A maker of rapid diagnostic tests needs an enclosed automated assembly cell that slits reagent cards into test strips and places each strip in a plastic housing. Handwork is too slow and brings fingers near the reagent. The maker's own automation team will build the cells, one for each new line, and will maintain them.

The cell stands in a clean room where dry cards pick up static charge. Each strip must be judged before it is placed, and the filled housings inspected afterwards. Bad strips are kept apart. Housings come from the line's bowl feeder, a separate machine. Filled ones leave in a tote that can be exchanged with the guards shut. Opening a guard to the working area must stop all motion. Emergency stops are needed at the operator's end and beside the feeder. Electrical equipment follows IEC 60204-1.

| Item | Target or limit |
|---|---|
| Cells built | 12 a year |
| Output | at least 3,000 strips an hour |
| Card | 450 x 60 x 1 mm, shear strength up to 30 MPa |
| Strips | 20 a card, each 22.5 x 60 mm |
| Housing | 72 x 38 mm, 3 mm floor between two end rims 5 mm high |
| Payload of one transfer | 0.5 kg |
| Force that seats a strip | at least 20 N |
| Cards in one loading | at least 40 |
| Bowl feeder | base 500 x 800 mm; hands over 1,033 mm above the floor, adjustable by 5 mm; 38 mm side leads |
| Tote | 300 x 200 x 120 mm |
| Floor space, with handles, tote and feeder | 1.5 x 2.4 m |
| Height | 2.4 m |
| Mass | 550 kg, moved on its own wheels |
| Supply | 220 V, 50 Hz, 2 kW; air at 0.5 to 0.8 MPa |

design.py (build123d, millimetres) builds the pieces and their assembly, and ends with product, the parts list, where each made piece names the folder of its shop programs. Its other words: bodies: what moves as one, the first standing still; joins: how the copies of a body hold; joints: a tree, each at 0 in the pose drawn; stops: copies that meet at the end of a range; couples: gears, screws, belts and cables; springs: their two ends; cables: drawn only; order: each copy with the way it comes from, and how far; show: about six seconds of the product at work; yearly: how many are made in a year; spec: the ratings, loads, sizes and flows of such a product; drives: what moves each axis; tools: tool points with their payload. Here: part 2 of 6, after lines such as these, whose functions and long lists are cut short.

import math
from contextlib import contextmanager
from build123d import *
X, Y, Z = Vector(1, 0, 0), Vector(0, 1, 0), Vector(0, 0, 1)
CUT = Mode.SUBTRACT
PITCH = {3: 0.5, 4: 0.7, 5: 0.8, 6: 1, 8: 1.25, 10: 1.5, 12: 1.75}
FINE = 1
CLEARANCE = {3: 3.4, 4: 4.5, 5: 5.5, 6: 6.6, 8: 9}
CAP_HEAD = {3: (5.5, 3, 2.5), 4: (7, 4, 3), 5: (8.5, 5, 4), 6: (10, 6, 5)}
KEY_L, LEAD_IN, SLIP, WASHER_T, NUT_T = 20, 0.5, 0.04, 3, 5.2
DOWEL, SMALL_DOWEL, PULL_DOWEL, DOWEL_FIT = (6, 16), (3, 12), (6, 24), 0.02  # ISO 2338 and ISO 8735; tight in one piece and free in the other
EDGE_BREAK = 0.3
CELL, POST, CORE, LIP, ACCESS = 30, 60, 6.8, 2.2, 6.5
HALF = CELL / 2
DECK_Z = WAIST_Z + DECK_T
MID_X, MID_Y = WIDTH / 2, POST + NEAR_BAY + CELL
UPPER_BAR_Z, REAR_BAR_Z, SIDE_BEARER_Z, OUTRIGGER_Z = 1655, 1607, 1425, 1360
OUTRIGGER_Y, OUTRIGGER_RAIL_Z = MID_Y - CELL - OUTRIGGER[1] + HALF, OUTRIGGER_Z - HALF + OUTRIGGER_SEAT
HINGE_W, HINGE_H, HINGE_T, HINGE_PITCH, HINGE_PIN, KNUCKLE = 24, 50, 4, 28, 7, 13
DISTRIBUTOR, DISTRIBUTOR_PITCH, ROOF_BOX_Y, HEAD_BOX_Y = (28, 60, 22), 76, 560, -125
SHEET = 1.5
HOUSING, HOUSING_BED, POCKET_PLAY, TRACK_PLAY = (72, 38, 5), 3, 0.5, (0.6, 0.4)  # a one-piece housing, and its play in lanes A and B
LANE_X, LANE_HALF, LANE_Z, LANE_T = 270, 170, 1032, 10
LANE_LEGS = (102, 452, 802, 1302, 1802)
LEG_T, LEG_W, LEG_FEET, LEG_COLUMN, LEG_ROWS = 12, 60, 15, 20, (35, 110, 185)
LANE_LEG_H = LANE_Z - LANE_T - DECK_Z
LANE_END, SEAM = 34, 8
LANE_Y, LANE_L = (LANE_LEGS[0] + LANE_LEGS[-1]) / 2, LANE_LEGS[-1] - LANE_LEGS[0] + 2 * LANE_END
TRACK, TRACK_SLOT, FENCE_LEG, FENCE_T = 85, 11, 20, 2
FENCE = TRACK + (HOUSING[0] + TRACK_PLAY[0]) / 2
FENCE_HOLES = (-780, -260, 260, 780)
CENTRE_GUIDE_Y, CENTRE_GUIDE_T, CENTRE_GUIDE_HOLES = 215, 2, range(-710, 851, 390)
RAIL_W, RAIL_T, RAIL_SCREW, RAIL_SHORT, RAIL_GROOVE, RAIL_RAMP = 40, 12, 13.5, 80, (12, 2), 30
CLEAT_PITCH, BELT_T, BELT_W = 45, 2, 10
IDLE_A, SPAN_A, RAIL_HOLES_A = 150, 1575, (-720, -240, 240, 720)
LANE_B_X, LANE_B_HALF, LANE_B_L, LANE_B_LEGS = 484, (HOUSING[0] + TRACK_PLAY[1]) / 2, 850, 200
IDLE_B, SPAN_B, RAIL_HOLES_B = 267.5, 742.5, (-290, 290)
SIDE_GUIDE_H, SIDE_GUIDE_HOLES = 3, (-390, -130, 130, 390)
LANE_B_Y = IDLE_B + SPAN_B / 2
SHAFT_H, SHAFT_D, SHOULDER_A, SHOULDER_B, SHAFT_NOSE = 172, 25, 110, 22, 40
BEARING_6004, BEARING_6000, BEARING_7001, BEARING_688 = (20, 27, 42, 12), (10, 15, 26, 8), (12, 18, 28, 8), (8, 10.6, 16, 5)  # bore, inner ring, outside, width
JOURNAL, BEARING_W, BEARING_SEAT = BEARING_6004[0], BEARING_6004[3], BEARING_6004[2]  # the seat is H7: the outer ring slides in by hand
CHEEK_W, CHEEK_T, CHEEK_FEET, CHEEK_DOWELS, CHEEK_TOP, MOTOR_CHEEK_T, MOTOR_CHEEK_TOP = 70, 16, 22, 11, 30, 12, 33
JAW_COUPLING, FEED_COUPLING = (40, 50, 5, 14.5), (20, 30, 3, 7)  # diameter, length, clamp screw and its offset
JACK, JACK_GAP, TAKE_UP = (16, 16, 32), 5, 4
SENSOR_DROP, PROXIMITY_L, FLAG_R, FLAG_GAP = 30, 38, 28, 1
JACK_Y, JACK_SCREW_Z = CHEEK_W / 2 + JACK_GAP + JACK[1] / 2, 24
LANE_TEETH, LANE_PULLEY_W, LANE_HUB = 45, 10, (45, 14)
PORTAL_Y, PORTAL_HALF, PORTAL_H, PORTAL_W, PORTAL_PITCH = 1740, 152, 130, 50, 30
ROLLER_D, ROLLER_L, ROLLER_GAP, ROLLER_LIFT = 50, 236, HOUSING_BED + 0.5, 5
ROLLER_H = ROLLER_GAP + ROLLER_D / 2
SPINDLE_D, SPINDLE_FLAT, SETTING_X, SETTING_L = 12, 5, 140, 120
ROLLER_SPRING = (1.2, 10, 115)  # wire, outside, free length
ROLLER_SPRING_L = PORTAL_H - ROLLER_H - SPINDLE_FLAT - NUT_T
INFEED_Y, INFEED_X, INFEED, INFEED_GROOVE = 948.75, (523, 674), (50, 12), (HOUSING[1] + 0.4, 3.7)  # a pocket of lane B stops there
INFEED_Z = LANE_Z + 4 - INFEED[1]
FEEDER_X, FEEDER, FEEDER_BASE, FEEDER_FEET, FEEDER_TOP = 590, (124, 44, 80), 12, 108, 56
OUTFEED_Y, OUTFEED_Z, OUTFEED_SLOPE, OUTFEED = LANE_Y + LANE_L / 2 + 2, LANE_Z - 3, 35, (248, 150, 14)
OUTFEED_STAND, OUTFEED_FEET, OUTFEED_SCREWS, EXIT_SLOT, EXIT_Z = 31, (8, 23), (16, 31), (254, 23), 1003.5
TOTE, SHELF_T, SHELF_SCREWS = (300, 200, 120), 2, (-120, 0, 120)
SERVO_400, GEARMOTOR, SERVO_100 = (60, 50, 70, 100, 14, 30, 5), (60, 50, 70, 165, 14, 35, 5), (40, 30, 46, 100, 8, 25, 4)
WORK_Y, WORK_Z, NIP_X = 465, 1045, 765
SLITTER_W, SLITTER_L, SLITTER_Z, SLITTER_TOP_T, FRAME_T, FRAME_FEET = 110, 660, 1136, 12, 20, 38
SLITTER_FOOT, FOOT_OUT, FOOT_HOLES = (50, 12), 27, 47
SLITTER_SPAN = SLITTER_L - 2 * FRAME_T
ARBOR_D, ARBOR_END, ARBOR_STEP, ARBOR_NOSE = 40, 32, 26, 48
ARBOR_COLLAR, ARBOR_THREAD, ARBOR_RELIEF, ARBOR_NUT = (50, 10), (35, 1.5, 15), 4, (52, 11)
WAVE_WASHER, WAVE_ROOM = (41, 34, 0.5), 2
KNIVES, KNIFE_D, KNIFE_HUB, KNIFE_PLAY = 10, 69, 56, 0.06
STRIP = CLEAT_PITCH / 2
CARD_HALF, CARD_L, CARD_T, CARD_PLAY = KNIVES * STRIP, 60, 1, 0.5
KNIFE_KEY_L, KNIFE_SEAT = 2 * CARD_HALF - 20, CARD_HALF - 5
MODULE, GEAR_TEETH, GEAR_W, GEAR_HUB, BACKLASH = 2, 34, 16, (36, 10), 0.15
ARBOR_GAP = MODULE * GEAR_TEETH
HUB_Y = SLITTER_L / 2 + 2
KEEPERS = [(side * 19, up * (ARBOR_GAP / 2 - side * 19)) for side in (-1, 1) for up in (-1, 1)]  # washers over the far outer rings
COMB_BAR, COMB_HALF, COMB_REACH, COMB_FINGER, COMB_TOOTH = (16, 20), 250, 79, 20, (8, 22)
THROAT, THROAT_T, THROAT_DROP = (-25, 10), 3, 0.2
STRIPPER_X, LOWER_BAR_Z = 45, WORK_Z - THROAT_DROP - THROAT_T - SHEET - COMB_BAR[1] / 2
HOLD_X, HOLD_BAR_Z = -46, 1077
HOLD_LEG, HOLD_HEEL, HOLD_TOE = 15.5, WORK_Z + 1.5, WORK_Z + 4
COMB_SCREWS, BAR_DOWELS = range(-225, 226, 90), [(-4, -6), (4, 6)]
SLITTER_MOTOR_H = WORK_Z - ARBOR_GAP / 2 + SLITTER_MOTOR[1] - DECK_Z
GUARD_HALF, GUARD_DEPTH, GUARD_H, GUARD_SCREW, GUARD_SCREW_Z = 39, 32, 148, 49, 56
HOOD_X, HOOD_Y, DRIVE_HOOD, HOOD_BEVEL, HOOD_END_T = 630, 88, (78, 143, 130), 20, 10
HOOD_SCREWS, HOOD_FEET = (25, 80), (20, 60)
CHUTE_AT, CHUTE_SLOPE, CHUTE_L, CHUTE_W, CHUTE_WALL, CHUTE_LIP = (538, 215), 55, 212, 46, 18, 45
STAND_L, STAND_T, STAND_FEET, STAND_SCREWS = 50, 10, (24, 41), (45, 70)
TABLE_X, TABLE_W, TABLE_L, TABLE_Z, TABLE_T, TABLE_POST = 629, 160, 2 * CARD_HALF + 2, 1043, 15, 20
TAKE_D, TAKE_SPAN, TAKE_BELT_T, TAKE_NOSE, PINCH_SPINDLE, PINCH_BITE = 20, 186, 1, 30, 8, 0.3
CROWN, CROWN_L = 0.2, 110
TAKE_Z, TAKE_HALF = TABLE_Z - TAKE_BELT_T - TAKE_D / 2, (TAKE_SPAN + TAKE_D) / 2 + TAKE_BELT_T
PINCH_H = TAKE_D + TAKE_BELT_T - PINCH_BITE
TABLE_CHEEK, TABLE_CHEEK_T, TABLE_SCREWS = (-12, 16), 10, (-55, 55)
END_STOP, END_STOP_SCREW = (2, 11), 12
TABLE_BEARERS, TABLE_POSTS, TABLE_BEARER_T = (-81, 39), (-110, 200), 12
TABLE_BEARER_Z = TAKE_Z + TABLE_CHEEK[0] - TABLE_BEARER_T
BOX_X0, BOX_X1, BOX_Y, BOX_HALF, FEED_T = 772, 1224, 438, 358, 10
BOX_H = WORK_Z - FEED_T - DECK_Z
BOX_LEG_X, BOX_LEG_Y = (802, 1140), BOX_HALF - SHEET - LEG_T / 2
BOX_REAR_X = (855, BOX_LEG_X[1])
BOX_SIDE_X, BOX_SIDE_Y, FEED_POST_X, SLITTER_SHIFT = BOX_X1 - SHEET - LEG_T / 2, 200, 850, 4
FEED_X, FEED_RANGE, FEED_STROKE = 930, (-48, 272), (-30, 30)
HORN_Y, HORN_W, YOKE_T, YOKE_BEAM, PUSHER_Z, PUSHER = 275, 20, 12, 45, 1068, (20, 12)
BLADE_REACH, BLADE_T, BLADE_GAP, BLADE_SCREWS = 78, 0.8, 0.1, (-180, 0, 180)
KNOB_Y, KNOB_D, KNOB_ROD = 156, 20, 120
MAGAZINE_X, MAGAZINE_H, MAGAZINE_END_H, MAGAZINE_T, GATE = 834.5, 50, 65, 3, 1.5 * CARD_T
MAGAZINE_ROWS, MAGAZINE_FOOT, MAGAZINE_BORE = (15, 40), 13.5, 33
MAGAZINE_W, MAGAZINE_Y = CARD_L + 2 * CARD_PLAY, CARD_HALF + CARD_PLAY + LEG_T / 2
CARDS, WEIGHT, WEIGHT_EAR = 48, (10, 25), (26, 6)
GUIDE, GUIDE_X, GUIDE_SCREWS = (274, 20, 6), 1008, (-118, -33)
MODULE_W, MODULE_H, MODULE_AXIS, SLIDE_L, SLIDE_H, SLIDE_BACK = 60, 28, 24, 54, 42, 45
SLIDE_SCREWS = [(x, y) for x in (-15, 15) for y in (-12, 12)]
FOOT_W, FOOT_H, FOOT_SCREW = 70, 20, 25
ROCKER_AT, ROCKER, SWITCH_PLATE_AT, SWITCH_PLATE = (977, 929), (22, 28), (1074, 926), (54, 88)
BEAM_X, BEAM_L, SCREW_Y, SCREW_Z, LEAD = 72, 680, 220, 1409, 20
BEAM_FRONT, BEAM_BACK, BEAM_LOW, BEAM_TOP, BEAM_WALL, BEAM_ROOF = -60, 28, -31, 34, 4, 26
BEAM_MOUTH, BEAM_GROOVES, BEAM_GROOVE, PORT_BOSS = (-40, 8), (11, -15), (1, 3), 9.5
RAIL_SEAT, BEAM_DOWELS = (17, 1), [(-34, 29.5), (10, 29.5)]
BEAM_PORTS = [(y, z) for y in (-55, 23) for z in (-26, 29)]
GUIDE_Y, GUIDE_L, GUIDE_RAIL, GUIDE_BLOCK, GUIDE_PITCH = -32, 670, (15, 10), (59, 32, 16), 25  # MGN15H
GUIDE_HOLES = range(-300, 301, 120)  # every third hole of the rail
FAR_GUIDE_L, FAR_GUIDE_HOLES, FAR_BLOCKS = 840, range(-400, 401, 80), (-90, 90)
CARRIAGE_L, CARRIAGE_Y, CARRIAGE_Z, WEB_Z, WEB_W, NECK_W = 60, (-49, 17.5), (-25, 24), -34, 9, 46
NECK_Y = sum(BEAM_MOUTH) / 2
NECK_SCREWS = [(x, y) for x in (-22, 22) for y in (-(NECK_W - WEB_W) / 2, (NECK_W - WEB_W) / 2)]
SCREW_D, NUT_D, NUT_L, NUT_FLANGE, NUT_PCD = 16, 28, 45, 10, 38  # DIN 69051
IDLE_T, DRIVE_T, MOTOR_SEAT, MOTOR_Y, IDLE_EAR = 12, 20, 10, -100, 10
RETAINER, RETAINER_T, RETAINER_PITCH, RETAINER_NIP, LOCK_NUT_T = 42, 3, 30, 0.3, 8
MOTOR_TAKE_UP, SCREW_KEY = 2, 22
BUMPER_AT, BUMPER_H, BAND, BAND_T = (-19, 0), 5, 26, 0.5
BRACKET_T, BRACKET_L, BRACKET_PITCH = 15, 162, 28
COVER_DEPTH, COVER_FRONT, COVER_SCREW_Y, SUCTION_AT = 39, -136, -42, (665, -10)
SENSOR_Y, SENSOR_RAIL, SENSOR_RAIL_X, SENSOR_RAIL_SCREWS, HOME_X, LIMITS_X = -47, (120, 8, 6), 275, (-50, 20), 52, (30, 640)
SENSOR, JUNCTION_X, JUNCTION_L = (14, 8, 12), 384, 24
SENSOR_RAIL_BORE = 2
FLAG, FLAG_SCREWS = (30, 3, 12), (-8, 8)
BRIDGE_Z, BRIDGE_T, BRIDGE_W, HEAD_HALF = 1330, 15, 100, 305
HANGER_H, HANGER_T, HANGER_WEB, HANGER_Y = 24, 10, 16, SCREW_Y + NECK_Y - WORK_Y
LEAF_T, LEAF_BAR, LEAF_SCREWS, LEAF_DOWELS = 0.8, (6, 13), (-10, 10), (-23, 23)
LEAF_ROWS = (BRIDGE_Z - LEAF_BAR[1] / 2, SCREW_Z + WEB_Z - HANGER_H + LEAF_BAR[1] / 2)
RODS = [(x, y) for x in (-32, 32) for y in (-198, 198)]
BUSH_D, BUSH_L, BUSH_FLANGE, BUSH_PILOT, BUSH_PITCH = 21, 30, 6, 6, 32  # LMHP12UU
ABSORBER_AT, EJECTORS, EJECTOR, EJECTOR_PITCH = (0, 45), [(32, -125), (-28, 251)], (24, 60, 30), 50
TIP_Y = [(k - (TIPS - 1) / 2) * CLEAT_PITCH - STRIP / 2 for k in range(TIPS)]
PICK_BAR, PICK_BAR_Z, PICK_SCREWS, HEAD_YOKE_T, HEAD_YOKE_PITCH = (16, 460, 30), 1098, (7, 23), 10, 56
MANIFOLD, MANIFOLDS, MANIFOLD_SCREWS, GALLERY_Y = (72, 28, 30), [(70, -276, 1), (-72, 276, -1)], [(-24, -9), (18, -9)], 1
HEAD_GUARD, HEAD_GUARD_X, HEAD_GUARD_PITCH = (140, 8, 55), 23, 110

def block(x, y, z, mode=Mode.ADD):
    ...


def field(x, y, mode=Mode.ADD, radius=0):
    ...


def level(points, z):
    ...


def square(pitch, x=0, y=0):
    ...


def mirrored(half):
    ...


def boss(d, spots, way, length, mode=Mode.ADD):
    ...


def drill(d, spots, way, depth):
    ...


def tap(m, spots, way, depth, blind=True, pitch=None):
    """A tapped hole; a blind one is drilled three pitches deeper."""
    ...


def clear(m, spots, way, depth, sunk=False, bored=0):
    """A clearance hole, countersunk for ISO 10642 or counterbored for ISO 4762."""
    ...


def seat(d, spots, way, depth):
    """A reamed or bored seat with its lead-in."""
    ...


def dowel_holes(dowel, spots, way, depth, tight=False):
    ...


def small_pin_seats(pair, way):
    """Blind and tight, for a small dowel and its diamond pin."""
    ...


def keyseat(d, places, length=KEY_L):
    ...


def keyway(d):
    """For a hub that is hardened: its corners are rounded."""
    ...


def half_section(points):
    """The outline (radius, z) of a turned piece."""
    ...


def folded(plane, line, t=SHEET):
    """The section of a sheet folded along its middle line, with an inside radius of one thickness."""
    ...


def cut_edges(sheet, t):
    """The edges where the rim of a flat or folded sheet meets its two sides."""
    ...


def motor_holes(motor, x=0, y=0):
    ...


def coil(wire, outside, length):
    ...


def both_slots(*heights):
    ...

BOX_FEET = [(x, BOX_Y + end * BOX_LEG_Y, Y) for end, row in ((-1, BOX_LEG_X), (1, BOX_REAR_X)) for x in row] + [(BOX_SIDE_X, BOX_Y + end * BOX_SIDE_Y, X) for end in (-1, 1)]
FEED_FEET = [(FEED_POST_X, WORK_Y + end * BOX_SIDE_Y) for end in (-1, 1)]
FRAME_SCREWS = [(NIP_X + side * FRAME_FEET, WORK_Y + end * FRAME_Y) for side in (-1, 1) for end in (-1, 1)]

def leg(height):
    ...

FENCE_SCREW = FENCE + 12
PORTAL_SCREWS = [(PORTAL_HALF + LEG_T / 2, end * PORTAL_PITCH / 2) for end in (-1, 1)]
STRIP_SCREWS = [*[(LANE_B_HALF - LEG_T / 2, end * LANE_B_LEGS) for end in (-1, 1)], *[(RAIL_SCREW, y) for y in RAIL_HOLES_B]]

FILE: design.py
def make_centre_guide():
    """With the fences it keeps each row of housings square, and centred on its cleats."""
    with BuildPart() as part:
        with BuildSketch():
            field(2 * (2 * TRACK - FENCE), (CENTRE_GUIDE_Y - LANE_Y, LANE_L / 2), radius=3)
        extrude(amount=CENTRE_GUIDE_T)
        clear(3, [(0, y, CENTRE_GUIDE_T) for y in CENTRE_GUIDE_HOLES], -Z, CENTRE_GUIDE_T, sunk=True)
    return part.part


def make_reject_lane_strip():
    with BuildPart() as part:
        block((LANE_B_HALF - 30, LANE_B_HALF), LANE_B_L, (0, LANE_T))
        clear(4, level(STRIP_SCREWS, LANE_T), -Z, LANE_T, sunk=True)
        tap(3, [(LANE_B_HALF, y, LANE_T / 2) for y in SIDE_GUIDE_HOLES], -X, 8)
    return part.part


def side_guide(gaps=()):
    with BuildPart() as part:
        with BuildSketch():
            field(LANE_B_L, (0, LANE_T + SIDE_GUIDE_H), radius=1)
            for y in gaps:
                with Locations((y - LANE_B_Y, LANE_T)):
                    field(HOUSING[1] + 2, (0, SIDE_GUIDE_H), CUT)
        extrude(amount=SHEET)
        clear(3, [(y, LANE_T / 2, 0) for y in SIDE_GUIDE_HOLES], Z, SHEET)
    return part.part


def make_side_guide():
    return side_guide()


def make_infeed_guide():
    return side_guide([INFEED_Y])


def make_infeed_track():
    """About the feeder. The leading housing slides into a pocket of lane B, and holds back the next until the lane has moved on."""
    ends, floor = tuple(x - FEEDER_X for x in INFEED_X), INFEED[1] - INFEED_GROOVE[1]
    with BuildPart() as part:
        block(ends, INFEED[0], (0, INFEED[1]))
        block(ends, INFEED_GROOVE[0], (floor, INFEED[1]), CUT)
        clear(5, [(side * FEEDER_TOP / 2, 0, floor) for side in (-1, 1)], -Z, floor, sunk=True)
    return part.part


def make_feeder_post():
    return table_post(INFEED_Z - FEEDER[2] - DECK_Z)


DOWNHILL = Y.rotate(Axis.X, -OUTFEED_SLOPE)


def make_outfeed_chute():
    wide, long, high = OUTFEED
    with BuildPart() as part:
        extrude(folded(Plane.XZ, mirrored([(wide / 2, high), (wide / 2, SHEET / 2)])), long, dir=Y)
        chamfer(cut_edges(part, SHEET), EDGE_BREAK)
        clear(4, [(0, y, 0) for y in OUTFEED_SCREWS], Z, SHEET)
    return part.part


def make_outfeed_stand():
    foot, fall = DECK_Z - OUTFEED_Z, OUTFEED_STAND * math.tan(math.radians(OUTFEED_SLOPE))
    with BuildPart() as part:
        with BuildSketch(Plane.YZ):
            Polygon((0, 0), (0, foot), (OUTFEED_STAND, foot), (OUTFEED_STAND, -fall), align=None)
        extrude(amount=LEG_T / 2, both=True)
        tap(5, [(0, y, foot) for y in OUTFEED_FEET], Z, 12)
        tap(4, [DOWNHILL * y for y in OUTFEED_SCREWS], DOWNHILL.cross(X), 9)
    return part.part


def make_tote_shelf():
    wall, lip = SHELF_T / 2, TOTE[1] + 8 * SHELF_T
    with BuildPart() as part:
        extrude(folded(Plane.YZ, [(wall, -POST + HALF), (wall, -wall), (lip, -wall), (lip, HALF)], SHELF_T), TOTE[0] / 2, both=True)
        chamfer(cut_edges(part, SHELF_T), EDGE_BREAK)
        clear(6, [(x, 0, -HALF) for x in SHELF_SCREWS], Y, SHELF_T)
    return part.part


def belt_rail(length, holes):
    """The belt's teeth run up its sawn ramps and along its groove."""
    half, ramp = (length - RAIL_SHORT) / 2, RAIL_T / math.tan(math.radians(RAIL_RAMP))
    with BuildPart() as part:
        with BuildSketch(Plane.YZ):
            Polygon(*mirrored([(half, -RAIL_T), (half - ramp, 0)]), align=None)
        extrude(amount=RAIL_W / 2, both=True)
        block(RAIL_GROOVE[0], length, (-RAIL_GROOVE[1], 0), CUT)
        tap(4, [(side * RAIL_SCREW, y, 0) for side in (-1, 1) for y in holes], -Z, RAIL_T, blind=False)
    return part.part


def make_long_belt_rail():
    return belt_rail(SPAN_A, RAIL_HOLES_A)


def make_short_belt_rail():
    return belt_rail(SPAN_B, RAIL_HOLES_B)


def make_fence():
    with BuildPart() as part:
        with BuildSketch(Plane.XZ):
            field((0, FENCE_LEG), (0, FENCE_T))
            field((0, FENCE_T), (0, FENCE_LEG))
        extrude(amount=LANE_L / 2, both=True)
        clear(4, [(FENCE_SCREW - FENCE, y, 0) for y in FENCE_HOLES], Z, FENCE_T)
    return part.part


def cover(first, last, height, windows=()):
    """A flat cover from one leg to the next, with a seam on each."""
    with BuildPart() as part:
        with BuildSketch():
            field((SEAM, last - first - SEAM), (1, height - 1), radius=1)
            with Locations(*[(x, z) for x in (LEG_COLUMN, last - first - LEG_COLUMN) for z in LEG_ROWS]):
                Circle(CLEARANCE[4] / 2, mode=CUT)
            for (x, z), size in windows:
                with Locations((x - first, z - DECK_Z)):
                    Rectangle(*size, mode=CUT)
        extrude(amount=SHEET)
    return part.part


def make_short_lane_cover():
    return cover(*LANE_LEGS[:2], LANE_LEG_H)


def make_long_lane_cover():
    return cover(*LANE_LEGS[-2:], LANE_LEG_H)


INNER_COVER_SCREWS = [(y + (LEG_COLUMN if y < LANE_LEGS[-1] else -LEG_COLUMN) - LANE_Y, z) for y in LANE_LEGS for z in LEG_ROWS[::2]]


def make_inner_lane_cover():
    with BuildPart() as part:
        with BuildSketch():
            field(LANE_LEGS[-1] - LANE_LEGS[0] - 2 * SEAM, (1, LANE_LEG_H - 1), radius=1)
            with Locations((IDLE_A + SPAN_A - LANE_Y, 0)):
                SlotCenterToCenter(2 * SHAFT_H, JAW_COUPLING[0] + 8, rotation=90, mode=CUT)  # for the coupling and the home sensor
            with Locations(*INNER_COVER_SCREWS):
                Circle(CLEARANCE[4] / 2, mode=CUT)
        extrude(amount=SHEET)
    return part.part


def make_lane_end_cover():
    side, front = LANE_HALF - SHEET / 2, -LANE_END + SHEET / 2
    with BuildPart() as part:
        extrude(folded(Plane.XY.offset(1), mirrored([(side, -SEAM), (side, front)])), LANE_LEG_H - 2, dir=Z)
        clear(4, [(-LANE_HALF, -LEG_COLUMN, z) for z in LEG_ROWS[::2]], X, 2 * LANE_HALF)
    return part.part


def cheek_dowels(thick):
    dowel_holes(DOWEL, [(side * CHEEK_DOWELS, -SHAFT_H, -thick / 2) for side in (-1, 1)], Y, DOWEL[1] / 2 + 2)


def make_bearing_cheek():
    with BuildPart() as part:
        block(CHEEK_W, (-SHAFT_H, CHEEK_TOP), (-CHEEK_T, 0))
        drill(BEARING_6004[2] - 6, [(0, 0, 0)], -Z, CHEEK_T)
        seat(BEARING_SEAT, [(0, 0, 0)], -Z, BEARING_W)
        tap(8, [(0, -SENSOR_DROP, 0)], -Z, CHEEK_T, blind=False, pitch=FINE)
        tap(6, [(side * CHEEK_FEET, -SHAFT_H, -CHEEK_T / 2) for side in (-1, 1)], Y, 16)
        cheek_dowels(CHEEK_T)
    return part.part


def motor_cheek(height):
    with BuildPart() as part:
        block(CHEEK_W, (-height, MOTOR_CHEEK_TOP), (-MOTOR_CHEEK_T, 0))
        seat(GEARMOTOR[1], [(0, 0, 0)], -Z, MOTOR_CHEEK_T)
        clear(5, level(motor_holes(GEARMOTOR), 0), -Z, MOTOR_CHEEK_T)
        tap(6, [(side * CHEEK_FEET, -height, -MOTOR_CHEEK_T / 2) for side in (-1, 1)], Y, 16)
    return part.part


def make_lane_motor_cheek():
    with BuildPart() as part:
        add(motor_cheek(SHAFT_H))
        cheek_dowels(MOTOR_CHEEK_T)
    return part.part


def shaft_end(shoulder, nose):
    """From the shoulder outward: the bearing's k6 journal, and a slip seat for a hub if the end is driven."""
    journal, slip = JOURNAL / 2 + 0.005, (JOURNAL - SLIP) / 2
    if not nose:
        return [(journal, shoulder), (journal, shoulder + BEARING_W), (journal - 1, shoulder + BEARING_W + 1), (0, shoulder + BEARING_W + 1)]
    return [(journal, shoulder), (journal, shoulder + BEARING_W), (slip, shoulder + BEARING_W + 1), (slip, shoulder + nose - 1), (slip - 1, shoulder + nose), (0, shoulder + nose)]


def shaft(halves, shoulder, noses, keys):
    with BuildPart() as part:
        low, high = (half + shaft_end(shoulder, nose) for half, nose in zip(halves, noses))
        revolve(half_section([(r, -z) for r, z in reversed(low)] + high), Axis.Z)
        for size, places, length in keys:
            keyseat(size, places, length)
    return part.part


def lane_shaft(shoulder, nose, keys):
    return shaft([[(SHAFT_D / 2, shoulder - LEAD_IN), (SHAFT_D / 2 - LEAD_IN, shoulder)]] * 2, shoulder, (0, nose), [(SHAFT_D, keys, KEY_L)])


PULLEY_KEY = LANE_HUB[1] / 2


def make_long_drive_shaft():
    return lane_shaft(SHOULDER_A, SHAFT_NOSE, [-TRACK - PULLEY_KEY, TRACK + PULLEY_KEY])


def make_long_idle_shaft():
    return lane_shaft(SHOULDER_A, 0, [-TRACK - PULLEY_KEY, TRACK + PULLEY_KEY])


def make_short_drive_shaft():
    return lane_shaft(SHOULDER_B, SHAFT_NOSE, [PULLEY_KEY])


def make_short_idle_shaft():
    return lane_shaft(SHOULDER_B, 0, [PULLEY_KEY])


def make_jack_block():
    with BuildPart() as part:
        block(*JACK[:2], (0, JACK[2]))
        tap(6, [(0, 0, 0)], Z, 13)
        tap(6, [(0, JACK[1] / 2, JACK_SCREW_Z)], -Y, JACK[1], blind=False)
    return part.part


def make_portal_upright():
    with BuildPart() as part:
        block(LEG_T, PORTAL_W, (0, PORTAL_H))
        for z, way in ((0, Z), (PORTAL_H, -Z)):
            tap(5, [(0, y, z) for _, y in PORTAL_SCREWS], way, 12)
        with BuildSketch(Plane.YZ):
            with Locations((0, ROLLER_H + (ROLLER_LIFT - 1) / 2)):
                SlotOverall(SPINDLE_D + ROLLER_LIFT + 1, SPINDLE_D + 0.3, rotation=90)
        extrude(amount=LEG_T / 2, both=True, mode=CUT)
    return part.part


def make_portal_bar():
    with BuildPart() as part:
        block(2 * (PORTAL_HALF + LEG_T), PORTAL_W, (0, LEG_T))
        clear(5, level(mirrored(PORTAL_SCREWS), LEG_T), -Z, LEG_T, sunk=True)
        clear(6, [(side * SETTING_X, 0, 0) for side in (-1, 1)], Z, LEG_T)
    return part.part


def make_roller_spring():
    return coil(*ROLLER_SPRING[:2], ROLLER_SPRING_L)


# ---------------------------------------------------------------- Slitter

COMB_BARS = [(STRIPPER_X, LOWER_BAR_Z - WORK_Z), (HOLD_X, HOLD_BAR_Z - WORK_Z)]


def slitter_frame(end):
    """Seen from inside, about the nip."""
    low, high = DECK_Z + SLITTER_FOOT[1] - WORK_Z, SLITTER_Z - SLITTER_TOP_T - WORK_Z
    arbors = [(0, up * ARBOR_GAP / 2, 0) for up in (-1, 1)]
    with BuildPart() as part:
        block(SLITTER_W, (low, high), (-FRAME_T, 0))
        drill(BEARING_6004[2] - 6, arbors, -Z, FRAME_T)
        seat(BEARING_SEAT, arbors, -Z, BEARING_W if end > 0 else BEARING_W + WAVE_ROOM)  # wave washers press both arbors against the far frame
        clear(5, [(end * x, z, -FRAME_T) for x, z in COMB_BARS], Z, FRAME_T, bored=7)
        dowel_holes(SMALL_DOWEL, [(end * (x + a), z + b, 0) for x, z in COMB_BARS for a, b in BAR_DOWELS], -Z, FRAME_T)
        if end > 0:
            tap(4, [(side * GUARD_SCREW, GUARD_SCREW_Z, -FRAME_T) for side in (-1, 1)], Z, 9)
            tap(6, level(KEEPERS, 0), -Z, 12)
        for y, way in ((low, Y), (high, -Y)):
            tap(6, [(side * FRAME_FEET, y, -FRAME_T / 2) for side in (-1, 1)], way, 16)
    return part.part


def make_near_slitter_frame():
    return slitter_frame(-1)


def make_far_slitter_frame():
    return slitter_frame(1)


def make_slitter_foot():
    """It is screwed down from above, so that the slitter lifts out whole for a knife change."""
    wide, high = SLITTER_FOOT
    with BuildPart() as part:
        block(SLITTER_W, (-FRAME_T / 2, wide - FRAME_T / 2), (0, high))
        clear(6, [(side * FRAME_FEET, 0, 0) for side in (-1, 1)], Z, high, sunk=True)
        clear(6, [(side * FOOT_HOLES, FOOT_OUT, 0) for side in (-1, 1)], Z, high)
        dowel_holes(PULL_DOWEL, [(0, FOOT_OUT, 0)], Z, high)
    return part.part


def make_slitter_top():
    with BuildPart() as part:
        with BuildSketch():
            RectangleRounded(SLITTER_W, SLITTER_L, 2)
        extrude(amount=SLITTER_TOP_T)
        clear(6, [(x - NIP_X, y - WORK_Y, SLITTER_TOP_T) for x, y in FRAME_SCREWS], -Z, SLITTER_TOP_T, sunk=True)
    return part.part


ARBOR_KEY = HUB_Y + 12
LOWER_DATUM, UPPER_DATUM = CARD_HALF + KNIFE_PLAY, CARD_HALF - KNIFE_PLAY


def arbor(datum, noses, keys):
    """A nut at the near end draws its rings against the ground collar at the far end."""
    shoulder, r, end = SLITTER_SPAN / 2, (ARBOR_D - SLIP) / 2, ARBOR_END / 2
    (m, pitch, long), (collar, wide) = ARBOR_THREAD, ARBOR_COLLAR
    relief = KNIFE_SEAT + ARBOR_RELIEF
    near = [(r, KNIFE_SEAT - 1), (r - 1, KNIFE_SEAT), (end, KNIFE_SEAT), (end, relief), (m / 2, relief), (m / 2, relief + long - pitch), (end, relief + long)]
    far = [(r, datum), (collar / 2, datum), (collar / 2, datum + wide - 1), (collar / 2 - 1, datum + wide), (end, datum + wide)]
    outer = [(end, shoulder - 3), (end - 1, shoulder - 2), (ARBOR_STEP / 2, shoulder - 2), (ARBOR_STEP / 2, shoulder)]
    return shaft((near + outer, far + outer), shoulder, noses, [(ARBOR_D, [0], KNIFE_KEY_L), (JOURNAL, keys, KEY_L)])


def make_lower_arbor():
    return arbor(LOWER_DATUM, (ARBOR_NOSE, ARBOR_NOSE), [-ARBOR_KEY, ARBOR_KEY])


def make_upper_arbor():
    return arbor(UPPER_DATUM, (0, ARBOR_NOSE), [ARBOR_KEY])


def make_slitting_ring():
    """Its square-ground land shears against the two rings opposite; its hub spaces the next one.

    All twenty are ground to length in one load and kept as a set, so that both stacks have the same pitch.
    """
    bore, land = ARBOR_D / 2, STRIP - 2 * KNIFE_PLAY
    with BuildPart() as part:
        revolve(half_section([(bore, LEAD_IN), (bore + LEAD_IN, 0), (KNIFE_D / 2, 0), (KNIFE_D / 2, land), (KNIFE_HUB / 2 + 1, land), (KNIFE_HUB / 2, land + 1),
                              (KNIFE_HUB / 2, CLEAT_PITCH), (bore + LEAD_IN, CLEAT_PITCH), (bore, CLEAT_PITCH - LEAD_IN)]), Axis.Z)
        extrude(keyway(ARBOR_D), CLEAT_PITCH, mode=CUT)
    return part.part


def make_gear():
    """Involute teeth of 20 degrees."""
    pitch = MODULE * GEAR_TEETH / 2
    base, root, tip = pitch * math.cos(math.radians(20)), pitch - 1.25 * MODULE, pitch + MODULE
    involute = lambda r: math.tan(math.acos(base / max(r, base))) - math.acos(base / max(r, base))
    half = lambda r: (math.pi * MODULE / 2 - BACKLASH) / (2 * pitch) + involute(pitch) - involute(r)
    flank = [(r * math.cos(half(r)), r * math.sin(half(r))) for r in (root - 0.5, *[base + (tip - base) * k / 4 for k in range(5)])]
    with BuildPart() as part:
        with BuildSketch():
            Circle(root)
            with PolarLocations(0, GEAR_TEETH):
                Polygon(*[(x, -y) for x, y in flank], *reversed(flank), align=None)
        extrude(amount=GEAR_W)
        boss(GEAR_HUB[0], [(0, 0, GEAR_W)], Z, GEAR_HUB[1])
        seat(JOURNAL, [(0, 0, 0)], Z, GEAR_W + GEAR_HUB[1])
        extrude(keyway(JOURNAL), GEAR_W + GEAR_HUB[1], mode=CUT)
        tap(4, [(0, GEAR_HUB[0] / 2, GEAR_W + GEAR_HUB[1] / 2)], -Y, GEAR_HUB[0] / 2, blind=False)
    return part.part


def comb_bar():
    block(COMB_BAR[0], SLITTER_SPAN, COMB_BAR[1])
    for end in (-1, 1):
        tap(5, [(0, end * SLITTER_SPAN / 2, 0)], Y * -end, 14)
        small_pin_seats([(x, end * SLITTER_SPAN / 2, z) for x, z in BAR_DOWELS], Y * -end)


def make_stripper_bar():
    with BuildPart() as part:
        comb_bar()
        tap(4, [(0, y, COMB_BAR[1] / 2) for y in COMB_SCREWS], -Z, 10)
    return part.part


def make_hold_down_bar():
    with BuildPart() as part:
        comb_bar()
        tap(3, [(0, y, -COMB_BAR[1] / 2) for y in COMB_SCREWS], Z, 9)
        drill(3 - PITCH[3], [(0, y, -COMB_BAR[1] / 2) for y in COMB_SCREWS], Z, COMB_BAR[1])
    return part.part


def make_stripper_comb():
    """A finger runs through each gap of the lower arbor, up to the take-away belt."""
    with BuildPart() as part:
        with BuildSketch():
            field(COMB_BAR[0], 2 * COMB_HALF)
            with Locations(*[(0, -y) for y in TIP_Y]):
                field((-COMB_REACH, 0), COMB_FINGER, radius=2)
        extrude(amount=SHEET)
        clear(4, [(0, y, 0) for y in COMB_SCREWS], Z, SHEET)
    return part.part


def make_throat_plate():
    """It clamps the stripper comb, and carries the card from the magazine to the knives."""
    with BuildPart() as part:
        block(THROAT, 2 * COMB_HALF, (0, THROAT_T))
        clear(4, [(0, y, THROAT_T) for y in COMB_SCREWS], -Z, THROAT_T, sunk=True)
    return part.part


def make_hold_down_comb():
    """A finger slopes through each gap of the upper arbor, and leads its strip down under the pinch roller."""
    heel, toe = (z + SHEET / 2 - HOLD_BAR_Z + COMB_BAR[1] / 2 for z in (HOLD_HEEL, HOLD_TOE))
    with BuildPart() as part:
        with BuildSketch():
            field(COMB_BAR[0], 2 * COMB_HALF)
            with GridLocations(0, STRIP, 1, 2 * KNIVES):
                field((-COMB_BAR[0] / 2 - COMB_TOOTH[1], 0), COMB_TOOTH[0], radius=2)
        extrude(amount=-SHEET)
        for y in TIP_Y:
            extrude(folded(Plane.XZ.offset(-y), [(0, -SHEET / 2), (HOLD_LEG, -SHEET / 2), (HOLD_LEG, heel), (COMB_REACH, toe)]), COMB_FINGER / 2, both=True)
        clear(3, [(0, y, 0) for y in COMB_SCREWS], -Z, SHEET)
    return part.part


def make_slitter_motor_cheek():
    return motor_cheek(SLITTER_MOTOR_H)


def make_gear_guard():
    with BuildPart() as part:
        extrude(folded(Plane.XY, mirrored([(SLITTER_W / 2, SHEET / 2), (GUARD_HALF, SHEET / 2), (GUARD_HALF, GUARD_DEPTH)])), GUARD_H / 2, both=True)
        clear(4, [(side * GUARD_SCREW, 0, GUARD_SCREW_Z) for side in (-1, 1)], Y, SHEET)
    return part.part


TABLE_SCREW_Z, TABLE_CHEEK_Y = (TAKE_D - TABLE_T) / 2, (TABLE_L + TABLE_CHEEK_T) / 2


def make_receiving_table():
    """The bed inside the take-away belt, about the middle between its rollers."""
    with BuildPart() as part:
        block(TABLE_W, TABLE_L, (TAKE_D / 2 - TABLE_T, TAKE_D / 2))
        for end in (-1, 1):
            tap(5, [(x, end * TABLE_L / 2, TABLE_SCREW_Z) for x in TABLE_SCREWS], Y * -end, 12)
    return part.part


def table_cheek(end):
    """Seen from inside. It stands above the belt as the strips' side guide, and its ear carries the pinch roller."""
    rollers = [(side * TAKE_SPAN / 2, 0, 0) for side in (-1, 1)]
    with BuildPart() as part:
        with BuildSketch():
            field(2 * TAKE_HALF, TABLE_CHEEK)
            field((end * (TAKE_SPAN - TAKE_HALF), end * TAKE_HALF), (0, PINCH_H + 7), radius=3)
        extrude(amount=-TABLE_CHEEK_T)
        drill(BEARING_688[2] - 3, rollers, -Z, TABLE_CHEEK_T)
        seat(BEARING_688[2], rollers, -Z, BEARING_688[3] + 0.2)
        clear(5, [(x, TABLE_SCREW_Z, -TABLE_CHEEK_T) for x in TABLE_SCREWS], Z, TABLE_CHEEK_T, sunk=True)
        clear(4, [(end * TAKE_SPAN / 2, PINCH_H, 0)], -Z, TABLE_CHEEK_T)
        clear(4, [(end * x, TABLE_CHEEK[0], -TABLE_CHEEK_T / 2) for x in TABLE_BEARERS], Y, TABLE_CHEEK[1] - TABLE_CHEEK[0])
        tap(3, [(-end * TAKE_HALF, END_STOP_SCREW, -TABLE_CHEEK_T / 2)], X * end, 7.5)
    return part.part


def make_near_table_cheek():
    return table_cheek(-1)


def make_far_table_cheek():
    return table_cheek(1)


def belt_roller(nose):
    """Its crown centres the belt. Its journals are k5; the far one runs on as a slip seat if it is driven."""
    shoulder, (bore, _, _, wide) = TABLE_L / 2, BEARING_688
    journal, slip, rim = bore / 2 + 0.003, (bore - SLIP) / 2, TAKE_D / 2 - CROWN
    body = [(TAKE_D / 2, shoulder - CROWN_L), (rim, shoulder - 1), (rim - LEAD_IN, shoulder - LEAD_IN),
            (bore / 2 + 1, shoulder - LEAD_IN), (bore / 2 + 1, shoulder), (journal, shoulder), (journal, shoulder + wide)]
    plain = [(journal - LEAD_IN, shoulder + wide + LEAD_IN), (0, shoulder + wide + LEAD_IN)]
    driven = [(slip, shoulder + wide + 1), (slip, shoulder + nose - LEAD_IN), (slip - LEAD_IN, shoulder + nose), (0, shoulder + nose)]
    with BuildPart() as part:
        revolve(half_section([(r, -z) for r, z in reversed(body + plain)] + body + (driven if nose else plain)), Axis.Z)
    return part.part


def make_drive_roller():
    return belt_roller(TAKE_NOSE)


def make_tail_roller():
    return belt_roller(0)


def make_end_stop():
    """The belt runs on under the strips, and squares them against it."""
    with BuildPart() as part:
        block((-END_STOP[0], 0), TABLE_L + 2 * TABLE_CHEEK_T, (TABLE_CHEEK[1] - END_STOP[1], TABLE_CHEEK[1]))
        clear(3, [(0, end * TABLE_CHEEK_Y, END_STOP_SCREW) for end in (-1, 1)], -X, END_STOP[0])
    return part.part


def make_table_bearer():
    with BuildPart() as part:
        block(TABLE_POST, TABLE_L + 2 * TABLE_CHEEK_T, (0, TABLE_BEARER_T))
        clear(6, [(0, y, TABLE_BEARER_T) for y in TABLE_POSTS], -Z, TABLE_BEARER_T, sunk=True)
        tap(4, [(0, end * TABLE_CHEEK_Y, TABLE_BEARER_T) for end in (-1, 1)], -Z, TABLE_BEARER_T, blind=False)
    return part.part


def table_post(height):
    with BuildPart() as part:
        block(TABLE_POST, TABLE_POST, (0, height))
        tap(6, [(0, 0, 0)], Z, 13)
        tap(6, [(0, 0, height)], -Z, 18)
    return part.part


def make_table_post():
    return table_post(TABLE_BEARER_Z - DECK_Z)

def make_drive_hood():
    wide, long, high = DRIVE_HOOD
    wall, top = SHEET / 2, high - SHEET / 2
    with BuildPart() as part:
        extrude(folded(Plane.XZ, [(wall, 1), (wall, top - HOOD_BEVEL), (wall + HOOD_BEVEL, top), (wide, top)]), long, dir=Y)
        block((36, wide), (16, 40), (high - SHEET, high), CUT)  # for the belt
        clear(4, [(0, HOOD_END_T / 2, z) for z in HOOD_SCREWS], X, SHEET)
    return part.part


def make_hood_end():
    wide, top = DRIVE_HOOD[0], DRIVE_HOOD[2] - SHEET - 0.5
    with BuildPart() as part:
        with BuildSketch(Plane.XZ):
            Polygon((SHEET, 0), (wide, 0), (wide, top), (SHEET + HOOD_BEVEL, top), (SHEET, top - HOOD_BEVEL), align=None)
        extrude(amount=-HOOD_END_T)
        tap(4, [(SHEET, HOOD_END_T / 2, z) for z in HOOD_SCREWS], X, 9)
        tap(5, [(x, HOOD_END_T / 2, 0) for x in HOOD_FEET], Z, 12)
    return part.part


def make_chute():
    """Along its slope, with the level lip at its upper end."""
    floor, slope = SHEET / 2, math.radians(CHUTE_SLOPE)
    with BuildPart() as part:
        extrude(folded(Plane.YZ.offset(2), mirrored([(CHUTE_W / 2, CHUTE_WALL), (CHUTE_W / 2, floor)])), CHUTE_L - 8, dir=X)
        extrude(folded(Plane.XZ, [(CHUTE_L / 2, floor), (CHUTE_L, floor), (CHUTE_L + CHUTE_LIP * math.cos(slope), floor - CHUTE_LIP * math.sin(slope))]), CHUTE_W / 2 - 4, both=True)
        clear(4, [(x, 0, 0) for x in STAND_SCREWS], Z, SHEET)
    return part.part


UPHILL = X.rotate(Axis.Y, -CHUTE_SLOPE)


def make_chute_stand():
    rise = math.tan(math.radians(CHUTE_SLOPE))
    with BuildPart() as part:
        with BuildSketch(Plane.XZ):
            Polygon((8, 0), (STAND_L + 8, 0), (STAND_L + 8, STAND_L * rise), (STAND_L, STAND_L * rise), (8, 8 * rise), align=None)
        extrude(amount=STAND_T / 2, both=True)
        tap(5, [(x, 0, 0) for x in STAND_FEET], Z, 12)
        tap(4, [UPHILL * s for s in STAND_SCREWS], Y.cross(UPHILL), 9)
    return part.part


# ---------------------------------------------------------------- Feed box

def make_box_leg():
    return leg(BOX_H)


def make_feed_post():
    return table_post(BOX_H)


GUIDE_Y_OFF = CARD_HALF + CARD_PLAY + GUIDE[1] / 2


def make_feed_table():
    """About the nip."""
    with BuildPart() as part:
        with BuildSketch():
            field((BOX_X0 - NIP_X, BOX_X1 - NIP_X), (BOX_Y - BOX_HALF - WORK_Y, BOX_Y + BOX_HALF - WORK_Y), radius=3)
            field(SLITTER_W + 2 * SLITTER_SHIFT + 1, SLITTER_L + 2 * GUARD_DEPTH + 8, CUT)
            with Locations(*[(FEED_X - NIP_X, end * HORN_Y) for end in (-1, 1)]):
                field((FEED_RANGE[0] - YOKE_T / 2 - 2, FEED_RANGE[1] + YOKE_T / 2 + 2), HORN_W + 4, CUT, 2)
        extrude(amount=FEED_T)
        clear(4, [(x - NIP_X, y - WORK_Y, FEED_T) for x, y, _ in BOX_FEET], -Z, FEED_T, sunk=True)
        clear(6, [(x - NIP_X, y - WORK_Y, FEED_T) for x, y in FEED_FEET], -Z, FEED_T, sunk=True)
        tap(5, [(GUIDE_X + x - NIP_X, end * GUIDE_Y_OFF, FEED_T) for x in GUIDE_SCREWS for end in (-1, 1)], -Z, FEED_T, blind=False)
        tap(4, [(MAGAZINE_X + MAGAZINE_FOOT - NIP_X, end * MAGAZINE_Y, FEED_T) for end in (-1, 1)], -Z, FEED_T, blind=False)
    return part.part


def make_magazine_end():
    """Its notch guides the card weight, and holds it clear of the ram when the last card has gone."""
    with BuildPart() as part:
        with BuildSketch(Plane.XZ):
            field(MAGAZINE_W, (0, MAGAZINE_END_H))
            field(WEIGHT[0] + 0.5, (GATE + WEIGHT_EAR[1], MAGAZINE_END_H), CUT)
        extrude(amount=LEG_T / 2, both=True)
        clear(4, [(MAGAZINE_FOOT, 0, MAGAZINE_END_H)], -Z, MAGAZINE_END_H, bored=MAGAZINE_BORE)
        for side in (-1, 1):
            tap(4, [(side * MAGAZINE_W / 2, 0, z) for z in MAGAZINE_ROWS], X * -side, 8.5)
    return part.part


def make_magazine_wall():
    """Its slots set the gap beneath it, which passes one card."""
    with BuildPart() as part:
        with BuildSketch(Plane.YZ):
            field(2 * MAGAZINE_Y + LEG_T, (GATE, MAGAZINE_H))
            with Locations(*[(end * MAGAZINE_Y, z) for end in (-1, 1) for z in MAGAZINE_ROWS]):
                SlotCenterToCenter(2, CLEARANCE[4], rotation=90, mode=CUT)
        extrude(amount=MAGAZINE_T)
    return part.part


WEIGHT_SCREWS = [(WEIGHT[0] / 2, end * (CARD_HALF + (CARD_PLAY - CAP_HEAD[4][0]) / 2), WEIGHT[1] / 2) for end in (-1, 1)]


def make_card_weight():
    """Two screw heads keep it between the magazine's ends."""
    with BuildPart() as part:
        with BuildSketch(Plane.YZ):
            field(2 * CARD_HALF, (0, WEIGHT[1]), radius=1)
            field(2 * (CARD_HALF + WEIGHT_EAR[0]), (WEIGHT_EAR[1], WEIGHT[1]), radius=2)
        extrude(amount=WEIGHT[0] / 2, both=True)
        tap(4, WEIGHT_SCREWS, -X, WEIGHT[0], blind=False)
    return part.part


def make_card_guide():
    with BuildPart() as part:
        block(*GUIDE[:2], (0, GUIDE[2]))
        clear(6, [(x, 0, 0) for x in GUIDE_SCREWS], Z, GUIDE[2])  # oversize, to set the guide against the card
    return part.part


def make_box_front_cover():
    return cover(*BOX_LEG_X, BOX_H, [(ROCKER_AT, ROCKER), (SWITCH_PLATE_AT, SWITCH_PLATE)])


def make_box_rear_cover():
    return cover(*BOX_REAR_X, BOX_H)


def make_box_side_cover():
    end, side = BOX_HALF - SHEET / 2, BOX_X1 - BOX_LEG_X[1] - SHEET / 2
    with BuildPart() as part:
        extrude(folded(Plane.XY.offset(1), [(SEAM, -end), (side, -end), (side, end), (SEAM, end)]), BOX_H - 2, dir=Z)
        clear(4, [(LEG_COLUMN, -BOX_HALF, z) for z in LEG_ROWS], Y, 2 * BOX_HALF)
    return part.part


def make_yoke_foot():
    with BuildPart() as part:
        block((-SLIDE_L / 2, SLIDE_BACK - YOKE_T / 2), FOOT_W, (0, FOOT_H))
        clear(5, level(SLIDE_SCREWS, FOOT_H), -Z, FOOT_H, bored=6)
        tap(6, [(SLIDE_BACK - YOKE_T / 2, end * FOOT_SCREW, FOOT_H / 2) for end in (-1, 1)], -X, 16)
    return part.part


def make_feed_yoke():
    high, out = PUSHER_Z - DECK_Z - SLIDE_H, HORN_Y + HORN_W / 2
    with BuildPart() as part:
        with BuildSketch(Plane.YZ):
            field(2 * out, (0, high))
            field(2 * (out - HORN_W), (YOKE_BEAM, 2 * high), CUT, 40)
        extrude(amount=YOKE_T / 2, both=True)
        clear(6, [(YOKE_T / 2, end * FOOT_SCREW, FOOT_H / 2) for end in (-1, 1)], -X, YOKE_T)
        tap(6, [(0, end * HORN_Y, high) for end in (-1, 1)], -Z, 16)
    return part.part


def make_pusher_bar():
    with BuildPart() as part:
        block(PUSHER[0], 2 * HORN_Y + HORN_W + 4, (0, PUSHER[1]))
        clear(6, [(0, end * HORN_Y, PUSHER[1]) for end in (-1, 1)], -Z, PUSHER[1], sunk=True)
        tap(4, [(-PUSHER[0] / 2, y, PUSHER[1] / 2) for y in BLADE_SCREWS], X, 9)
        tap(6, [(0, KNOB_Y, PUSHER[1])], -Z, PUSHER[1], blind=False)
    return part.part


def make_card_ram():
    """Thinner than a card, it pushes the lowest one out of the magazine and into the knives."""
    foot = WORK_Z + BLADE_GAP + BLADE_T / 2 - PUSHER_Z
    with BuildPart() as part:
        extrude(folded(Plane.XZ, [(-BLADE_T / 2, PUSHER[1]), (-BLADE_T / 2, foot), (-BLADE_REACH, foot)], BLADE_T), CARD_HALF - 5, both=True)
        with BuildSketch(Plane.YZ):
            with Locations(*[(y, PUSHER[1] / 2) for y in BLADE_SCREWS]):
                SlotCenterToCenter(2, CLEARANCE[4], rotation=90)  # to set its foot over the table
        extrude(amount=-BLADE_T, mode=CUT)
    return part.part


# ---------------------------------------------------------------- Transfer axis

BEAM_ROOMS = [((BEAM_FRONT + PORT_BOSS, BEAM_BACK - PORT_BOSS), (BEAM_LOW + BEAM_WALL, BEAM_LOW + PORT_BOSS)),
              ((BEAM_FRONT + BEAM_WALL, BEAM_BACK - BEAM_WALL), (BEAM_LOW + PORT_BOSS, BEAM_ROOF - RAIL_SEAT[1]))]
RAIL_DATUM = GUIDE_Y - GUIDE_RAIL[0] / 2


def make_beam_housing():
    """Milled from bar; the rail lies in a seat in its roof, against a datum edge."""
    with BuildPart() as part:
        with BuildSketch(Plane.YZ):
            field((BEAM_FRONT, BEAM_BACK), (BEAM_LOW, BEAM_TOP))
            field(BEAM_MOUTH, (BEAM_LOW, 0), CUT)
            for room in BEAM_ROOMS:
                field(*room, CUT)
            field((RAIL_DATUM, RAIL_DATUM + RAIL_SEAT[0]), (0, BEAM_ROOF), CUT)
            with Locations(*[(BEAM_FRONT, z) for z in BEAM_GROOVES]):
                Rectangle(2 * BEAM_GROOVE[0], BEAM_GROOVE[1], mode=CUT)
        extrude(amount=BEAM_L)
        for x, way in ((0, X), (BEAM_L, -X)):
            tap(4, [(x, y, z) for y, z in BEAM_PORTS], way, 12)
            small_pin_seats([(x, y, z) for y, z in BEAM_DOWELS], way)
        tap(3, [(BEAM_L / 2 + x, GUIDE_Y, BEAM_TOP) for x in GUIDE_HOLES], -Z, BEAM_TOP - BEAM_ROOF, blind=False)
        tap(3, [(x, SENSOR_Y, BEAM_LOW) for x in (*LIMITS_X, JUNCTION_X, *[SENSOR_RAIL_X + x for x in SENSOR_RAIL_SCREWS])], Z, BEAM_WALL, blind=False)
        tap(8, [(*SUCTION_AT, BEAM_TOP)], -Z, BEAM_TOP - BEAM_ROOF + RAIL_SEAT[1], blind=False)
    return part.part


IDLE_EARS = [(y, SIDE_BEARER_Z - HALF - SCREW_Z) for y in (BEAM_FRONT - IDLE_EAR, BEAM_BACK + IDLE_EAR)]


def make_idle_end_plate():
    """Seen from the beam, about the ball screw."""
    with BuildPart() as part:
        block((BEAM_FRONT - 2 * IDLE_EAR, BEAM_BACK + 2 * IDLE_EAR), (BEAM_LOW, BEAM_TOP), (-IDLE_T, 0))
        drill(BEARING_6000[2] - 4, [(0, 0, 0)], -Z, IDLE_T)
        seat(BEARING_6000[2], [(0, 0, 0)], -Z, BEARING_6000[3] + 2)  # H7: the bearing floats
        clear(4, level(BEAM_PORTS, -IDLE_T), Z, IDLE_T, bored=4.5)
        dowel_holes(SMALL_DOWEL, level(BEAM_DOWELS, 0), -Z, IDLE_T)
        clear(6, level(IDLE_EARS, 0), -Z, IDLE_T)
        tap(4, [(*BUMPER_AT, 0)], -Z, IDLE_T, blind=False)
        tap(4, [(NECK_Y, BEAM_LOW, -IDLE_T / 2)], Y, 10)
    return part.part


def make_drive_end_plate():
    """Seen from the belt, about the ball screw."""
    front, middle = POST + BRACKET_T - SCREW_Y, (BEAM_LOW + BEAM_TOP) / 2
    with BuildPart() as part:
        block((front, BEAM_BACK), (BEAM_LOW, BEAM_TOP), (0, DRIVE_T))
        block((front, BEAM_FRONT - 4), (BEAM_LOW, BEAM_TOP), (0, MOTOR_SEAT), CUT)
        drill(BEARING_7001[2] - 4, [(0, 0, 0)], Z, DRIVE_T)
        seat(BEARING_7001[2], [(0, 0, DRIVE_T)], -Z, 2 * BEARING_7001[3] - RETAINER_NIP)  # the retainer bears on the outer rings
        seat(SERVO_400[1] + MOTOR_TAKE_UP, [(MOTOR_Y, 0, MOTOR_SEAT)], Z, DRIVE_T - MOTOR_SEAT)
        drill(CLEARANCE[5] + MOTOR_TAKE_UP, level(motor_holes(SERVO_400, MOTOR_Y), DRIVE_T), -Z, DRIVE_T - MOTOR_SEAT)  # the motor slides to tension its belt
        tap(4, level(square(RETAINER_PITCH), DRIVE_T), -Z, 9)
        clear(4, level(BEAM_PORTS, DRIVE_T), -Z, DRIVE_T)
        dowel_holes(SMALL_DOWEL, level(BEAM_DOWELS, 0), Z, DRIVE_T)
        tap(4, [(*BUMPER_AT, 0)], Z, 6)
        tap(4, [(NECK_Y, BEAM_LOW, IDLE_T / 2)], Y, 10)
        tap(5, [(front, middle + up * BRACKET_PITCH / 2, (DRIVE_T + MOTOR_SEAT) / 2) for up in (-1, 1)], X, 12)
        for y, way in ((BEAM_LOW, Y), (BEAM_TOP, -Y)):
            tap(4, [(COVER_SCREW_Y, y, DRIVE_T - 4)], way, 9)
    return part.part


def make_bearing_retainer():
    with BuildPart() as part:
        with BuildSketch():
            RectangleRounded(RETAINER, RETAINER, 4)
            Circle(BEARING_7001[2] / 2 - 2, mode=CUT)
        extrude(amount=RETAINER_T)
        clear(4, level(square(RETAINER_PITCH), 0), Z, RETAINER_T)
    return part.part


def make_belt_cover():
    """About the ball screw, from the end plate's outer face."""
    top, back = COVER_DEPTH - SHEET / 2, BEAM_BACK + 2
    low, high = BEAM_LOW - SHEET / 2, BEAM_TOP + SHEET / 2
    with BuildPart() as part:
        extrude(folded(Plane.YZ.offset(COVER_FRONT + 3), [(low, -9), (low, top), (high, top), (high, -9)]), back - COVER_FRONT - 6, dir=X)
        extrude(folded(Plane.XZ.offset(-low - 3), [(COVER_FRONT, 1), (COVER_FRONT, top), (back, top), (back, 1)]), high - low - 6, dir=Y)
        clear(4, [(COVER_SCREW_Y, low - SHEET, -4)], Y, high - low + 2 * SHEET)
    return part.part


def make_sealing_band():
    with BuildPart() as part:
        with BuildSketch():
            RectangleRounded(BEAM_L + IDLE_T + 9, BAND, 2)
        extrude(amount=BAND_T)
        clear(4, [(end * (BEAM_L + IDLE_T) / 2, 0, 0) for end in (-1, 1)], Z, BAND_T)
    return part.part


BRACKET_SCREWS = [(BEAM_X + BEAM_L + (DRIVE_T + MOTOR_SEAT) / 2 - MID_X, up * BRACKET_PITCH / 2) for up in (-1, 1)]


def make_beam_bracket():
    with BuildPart() as part:
        block((-CELL, BRACKET_L - CELL), (0, BRACKET_T), BEAM_TOP - BEAM_LOW)
        clear(5, [(x, 0, z) for x, z in both_slots(-HINGE_PITCH / 2, HINGE_PITCH / 2)], Y, BRACKET_T)
        drill(CAP_HEAD[5][0] + 0.5, [(x, BRACKET_T, z) for x, z in both_slots(-HINGE_PITCH / 2, HINGE_PITCH / 2)], -Y, 6)
        clear(5, [(x, 0, z) for x, z in BRACKET_SCREWS], Y, BRACKET_T)
    return part.part


def make_sensor_rail():
    with BuildPart() as part:
        block(*SENSOR_RAIL[:2], (-SENSOR_RAIL[2], 0))
        clear(3, [(x, 0, -SENSOR_RAIL[2]) for x in SENSOR_RAIL_SCREWS], Z, SENSOR_RAIL[2], bored=SENSOR_RAIL_BORE)
        tap(3, [(HOME_X, 0, 0)], -Z, SENSOR_RAIL[2], blind=False)
    return part.part


def make_carriage():
    """About the ball screw."""
    step = BEAM_ROOF - GUIDE_BLOCK[2]
    with BuildPart() as part:
        with BuildSketch(Plane.YZ):
            field(CARRIAGE_Y, (CARRIAGE_Z[0], step))
            field((GUIDE_Y + GUIDE_BLOCK[1] / 2 + 1, CARRIAGE_Y[1]), CARRIAGE_Z)
            with Locations(*[(NECK_Y + side * (NECK_W - WEB_W) / 2, 0) for side in (-1, 1)]):
                field(WEB_W, (WEB_Z, CARRIAGE_Z[0]))
        extrude(amount=CARRIAGE_L / 2, both=True)
        seat(NUT_D, [(CARRIAGE_L / 2, 0, 0)], -X, CARRIAGE_L)
        tap(5, [(CARRIAGE_L / 2, 0, up * NUT_PCD / 2) for up in (-1, 1)], -X, 12)
        clear(3, level(square(GUIDE_PITCH, 0, GUIDE_Y), CARRIAGE_Z[0]), Z, step - CARRIAGE_Z[0], bored=CAP_HEAD[3][1])
        tap(4, [(x, NECK_Y + y, WEB_Z) for x, y in NECK_SCREWS], Z, 8)
    return part.part


def leaf_holes(x, y, z):
    tap(6, [(x + a, y, z) for a in LEAF_SCREWS], Y, HANGER_WEB)
    dowel_holes(DOWEL, [(x + a, y, z) for a in LEAF_DOWELS], Y, DOWEL[1] - LEAF_BAR[0] + 2, tight=True)


def make_hanger():
    with BuildPart() as part:
        block(CARRIAGE_L, NECK_W, (HANGER_H - HANGER_T, HANGER_H))
        block(CARRIAGE_L, HANGER_WEB, (0, HANGER_H))
        clear(4, level(NECK_SCREWS, HANGER_H), -Z, HANGER_T)
        tap(3, [(x, -NECK_W / 2, HANGER_H - HANGER_T / 2) for x in FLAG_SCREWS], Y, 7)
        leaf_holes(0, -HANGER_WEB / 2, LEAF_BAR[1] / 2)
    return part.part


def make_sensor_flag():
    """Steel, and 1 mm from the inductive switches."""
    with BuildPart() as part:
        block(FLAG[0], (-FLAG[1], 0), FLAG[2])
        clear(3, [(x, -FLAG[1], 0) for x in FLAG_SCREWS], Y, FLAG[1], sunk=True)
    return part.part


def make_flexure_leaf():
    """It passes thrust and weight to the bridge, and gives sideways where the two rails are not parallel."""
    rows = [z - BRIDGE_Z for z in LEAF_ROWS]
    with BuildPart() as part:
        block(CARRIAGE_L, (-LEAF_T, 0), (rows[0] - LEAF_BAR[1] / 2, rows[1] + LEAF_BAR[1] / 2))
        clear(6, [(x, 0, z) for x in LEAF_SCREWS for z in rows], -Y, LEAF_T)
        drill(DOWEL[0] + 0.2, [(x, 0, z) for x in LEAF_DOWELS for z in rows], -Y, LEAF_T)
    return part.part


def make_leaf_clamp():
    with BuildPart() as part:
        block(CARRIAGE_L, (-LEAF_BAR[0], 0), LEAF_BAR[1])
        clear(6, [(x, 0, 0) for x in LEAF_SCREWS + LEAF_DOWELS], -Y, LEAF_BAR[0])
    return part.part


# ---------------------------------------------------------------- Lift and head

BUSH_SCREWS = [(x, y + end * BUSH_PITCH / 2) for x, y in RODS for end in (-1, 1)]
EJECTOR_SCREWS = [(x, y + end * EJECTOR_PITCH / 2) for x, y in EJECTORS for end in (-1, 1)]
HEAD_BOX_SCREWS = [(0, HEAD_BOX_Y + end * DISTRIBUTOR_PITCH / 2) for end in (-1, 1)]
BLOCK_SCREWS = [spot for x in FAR_BLOCKS for spot in square(GUIDE_PITCH, x, OUTRIGGER_Y - WORK_Y)]
YOKE_SCREWS = [(side * HEAD_YOKE_PITCH / 2, end * (PICK_BAR[1] + HEAD_YOKE_T) / 2) for side in (-1, 1) for end in (-1, 1)]
GUARD_SCREWS = [(HEAD_GUARD_X + side * HEAD_GUARD_PITCH / 2, 2 + HEAD_GUARD[1] / 2 - HEAD_HALF) for side in (-1, 1)]
TABLE_MANIFOLD_SCREWS = [(x + a, y + facing * b) for x, y, facing in MANIFOLDS for a, b in MANIFOLD_SCREWS]
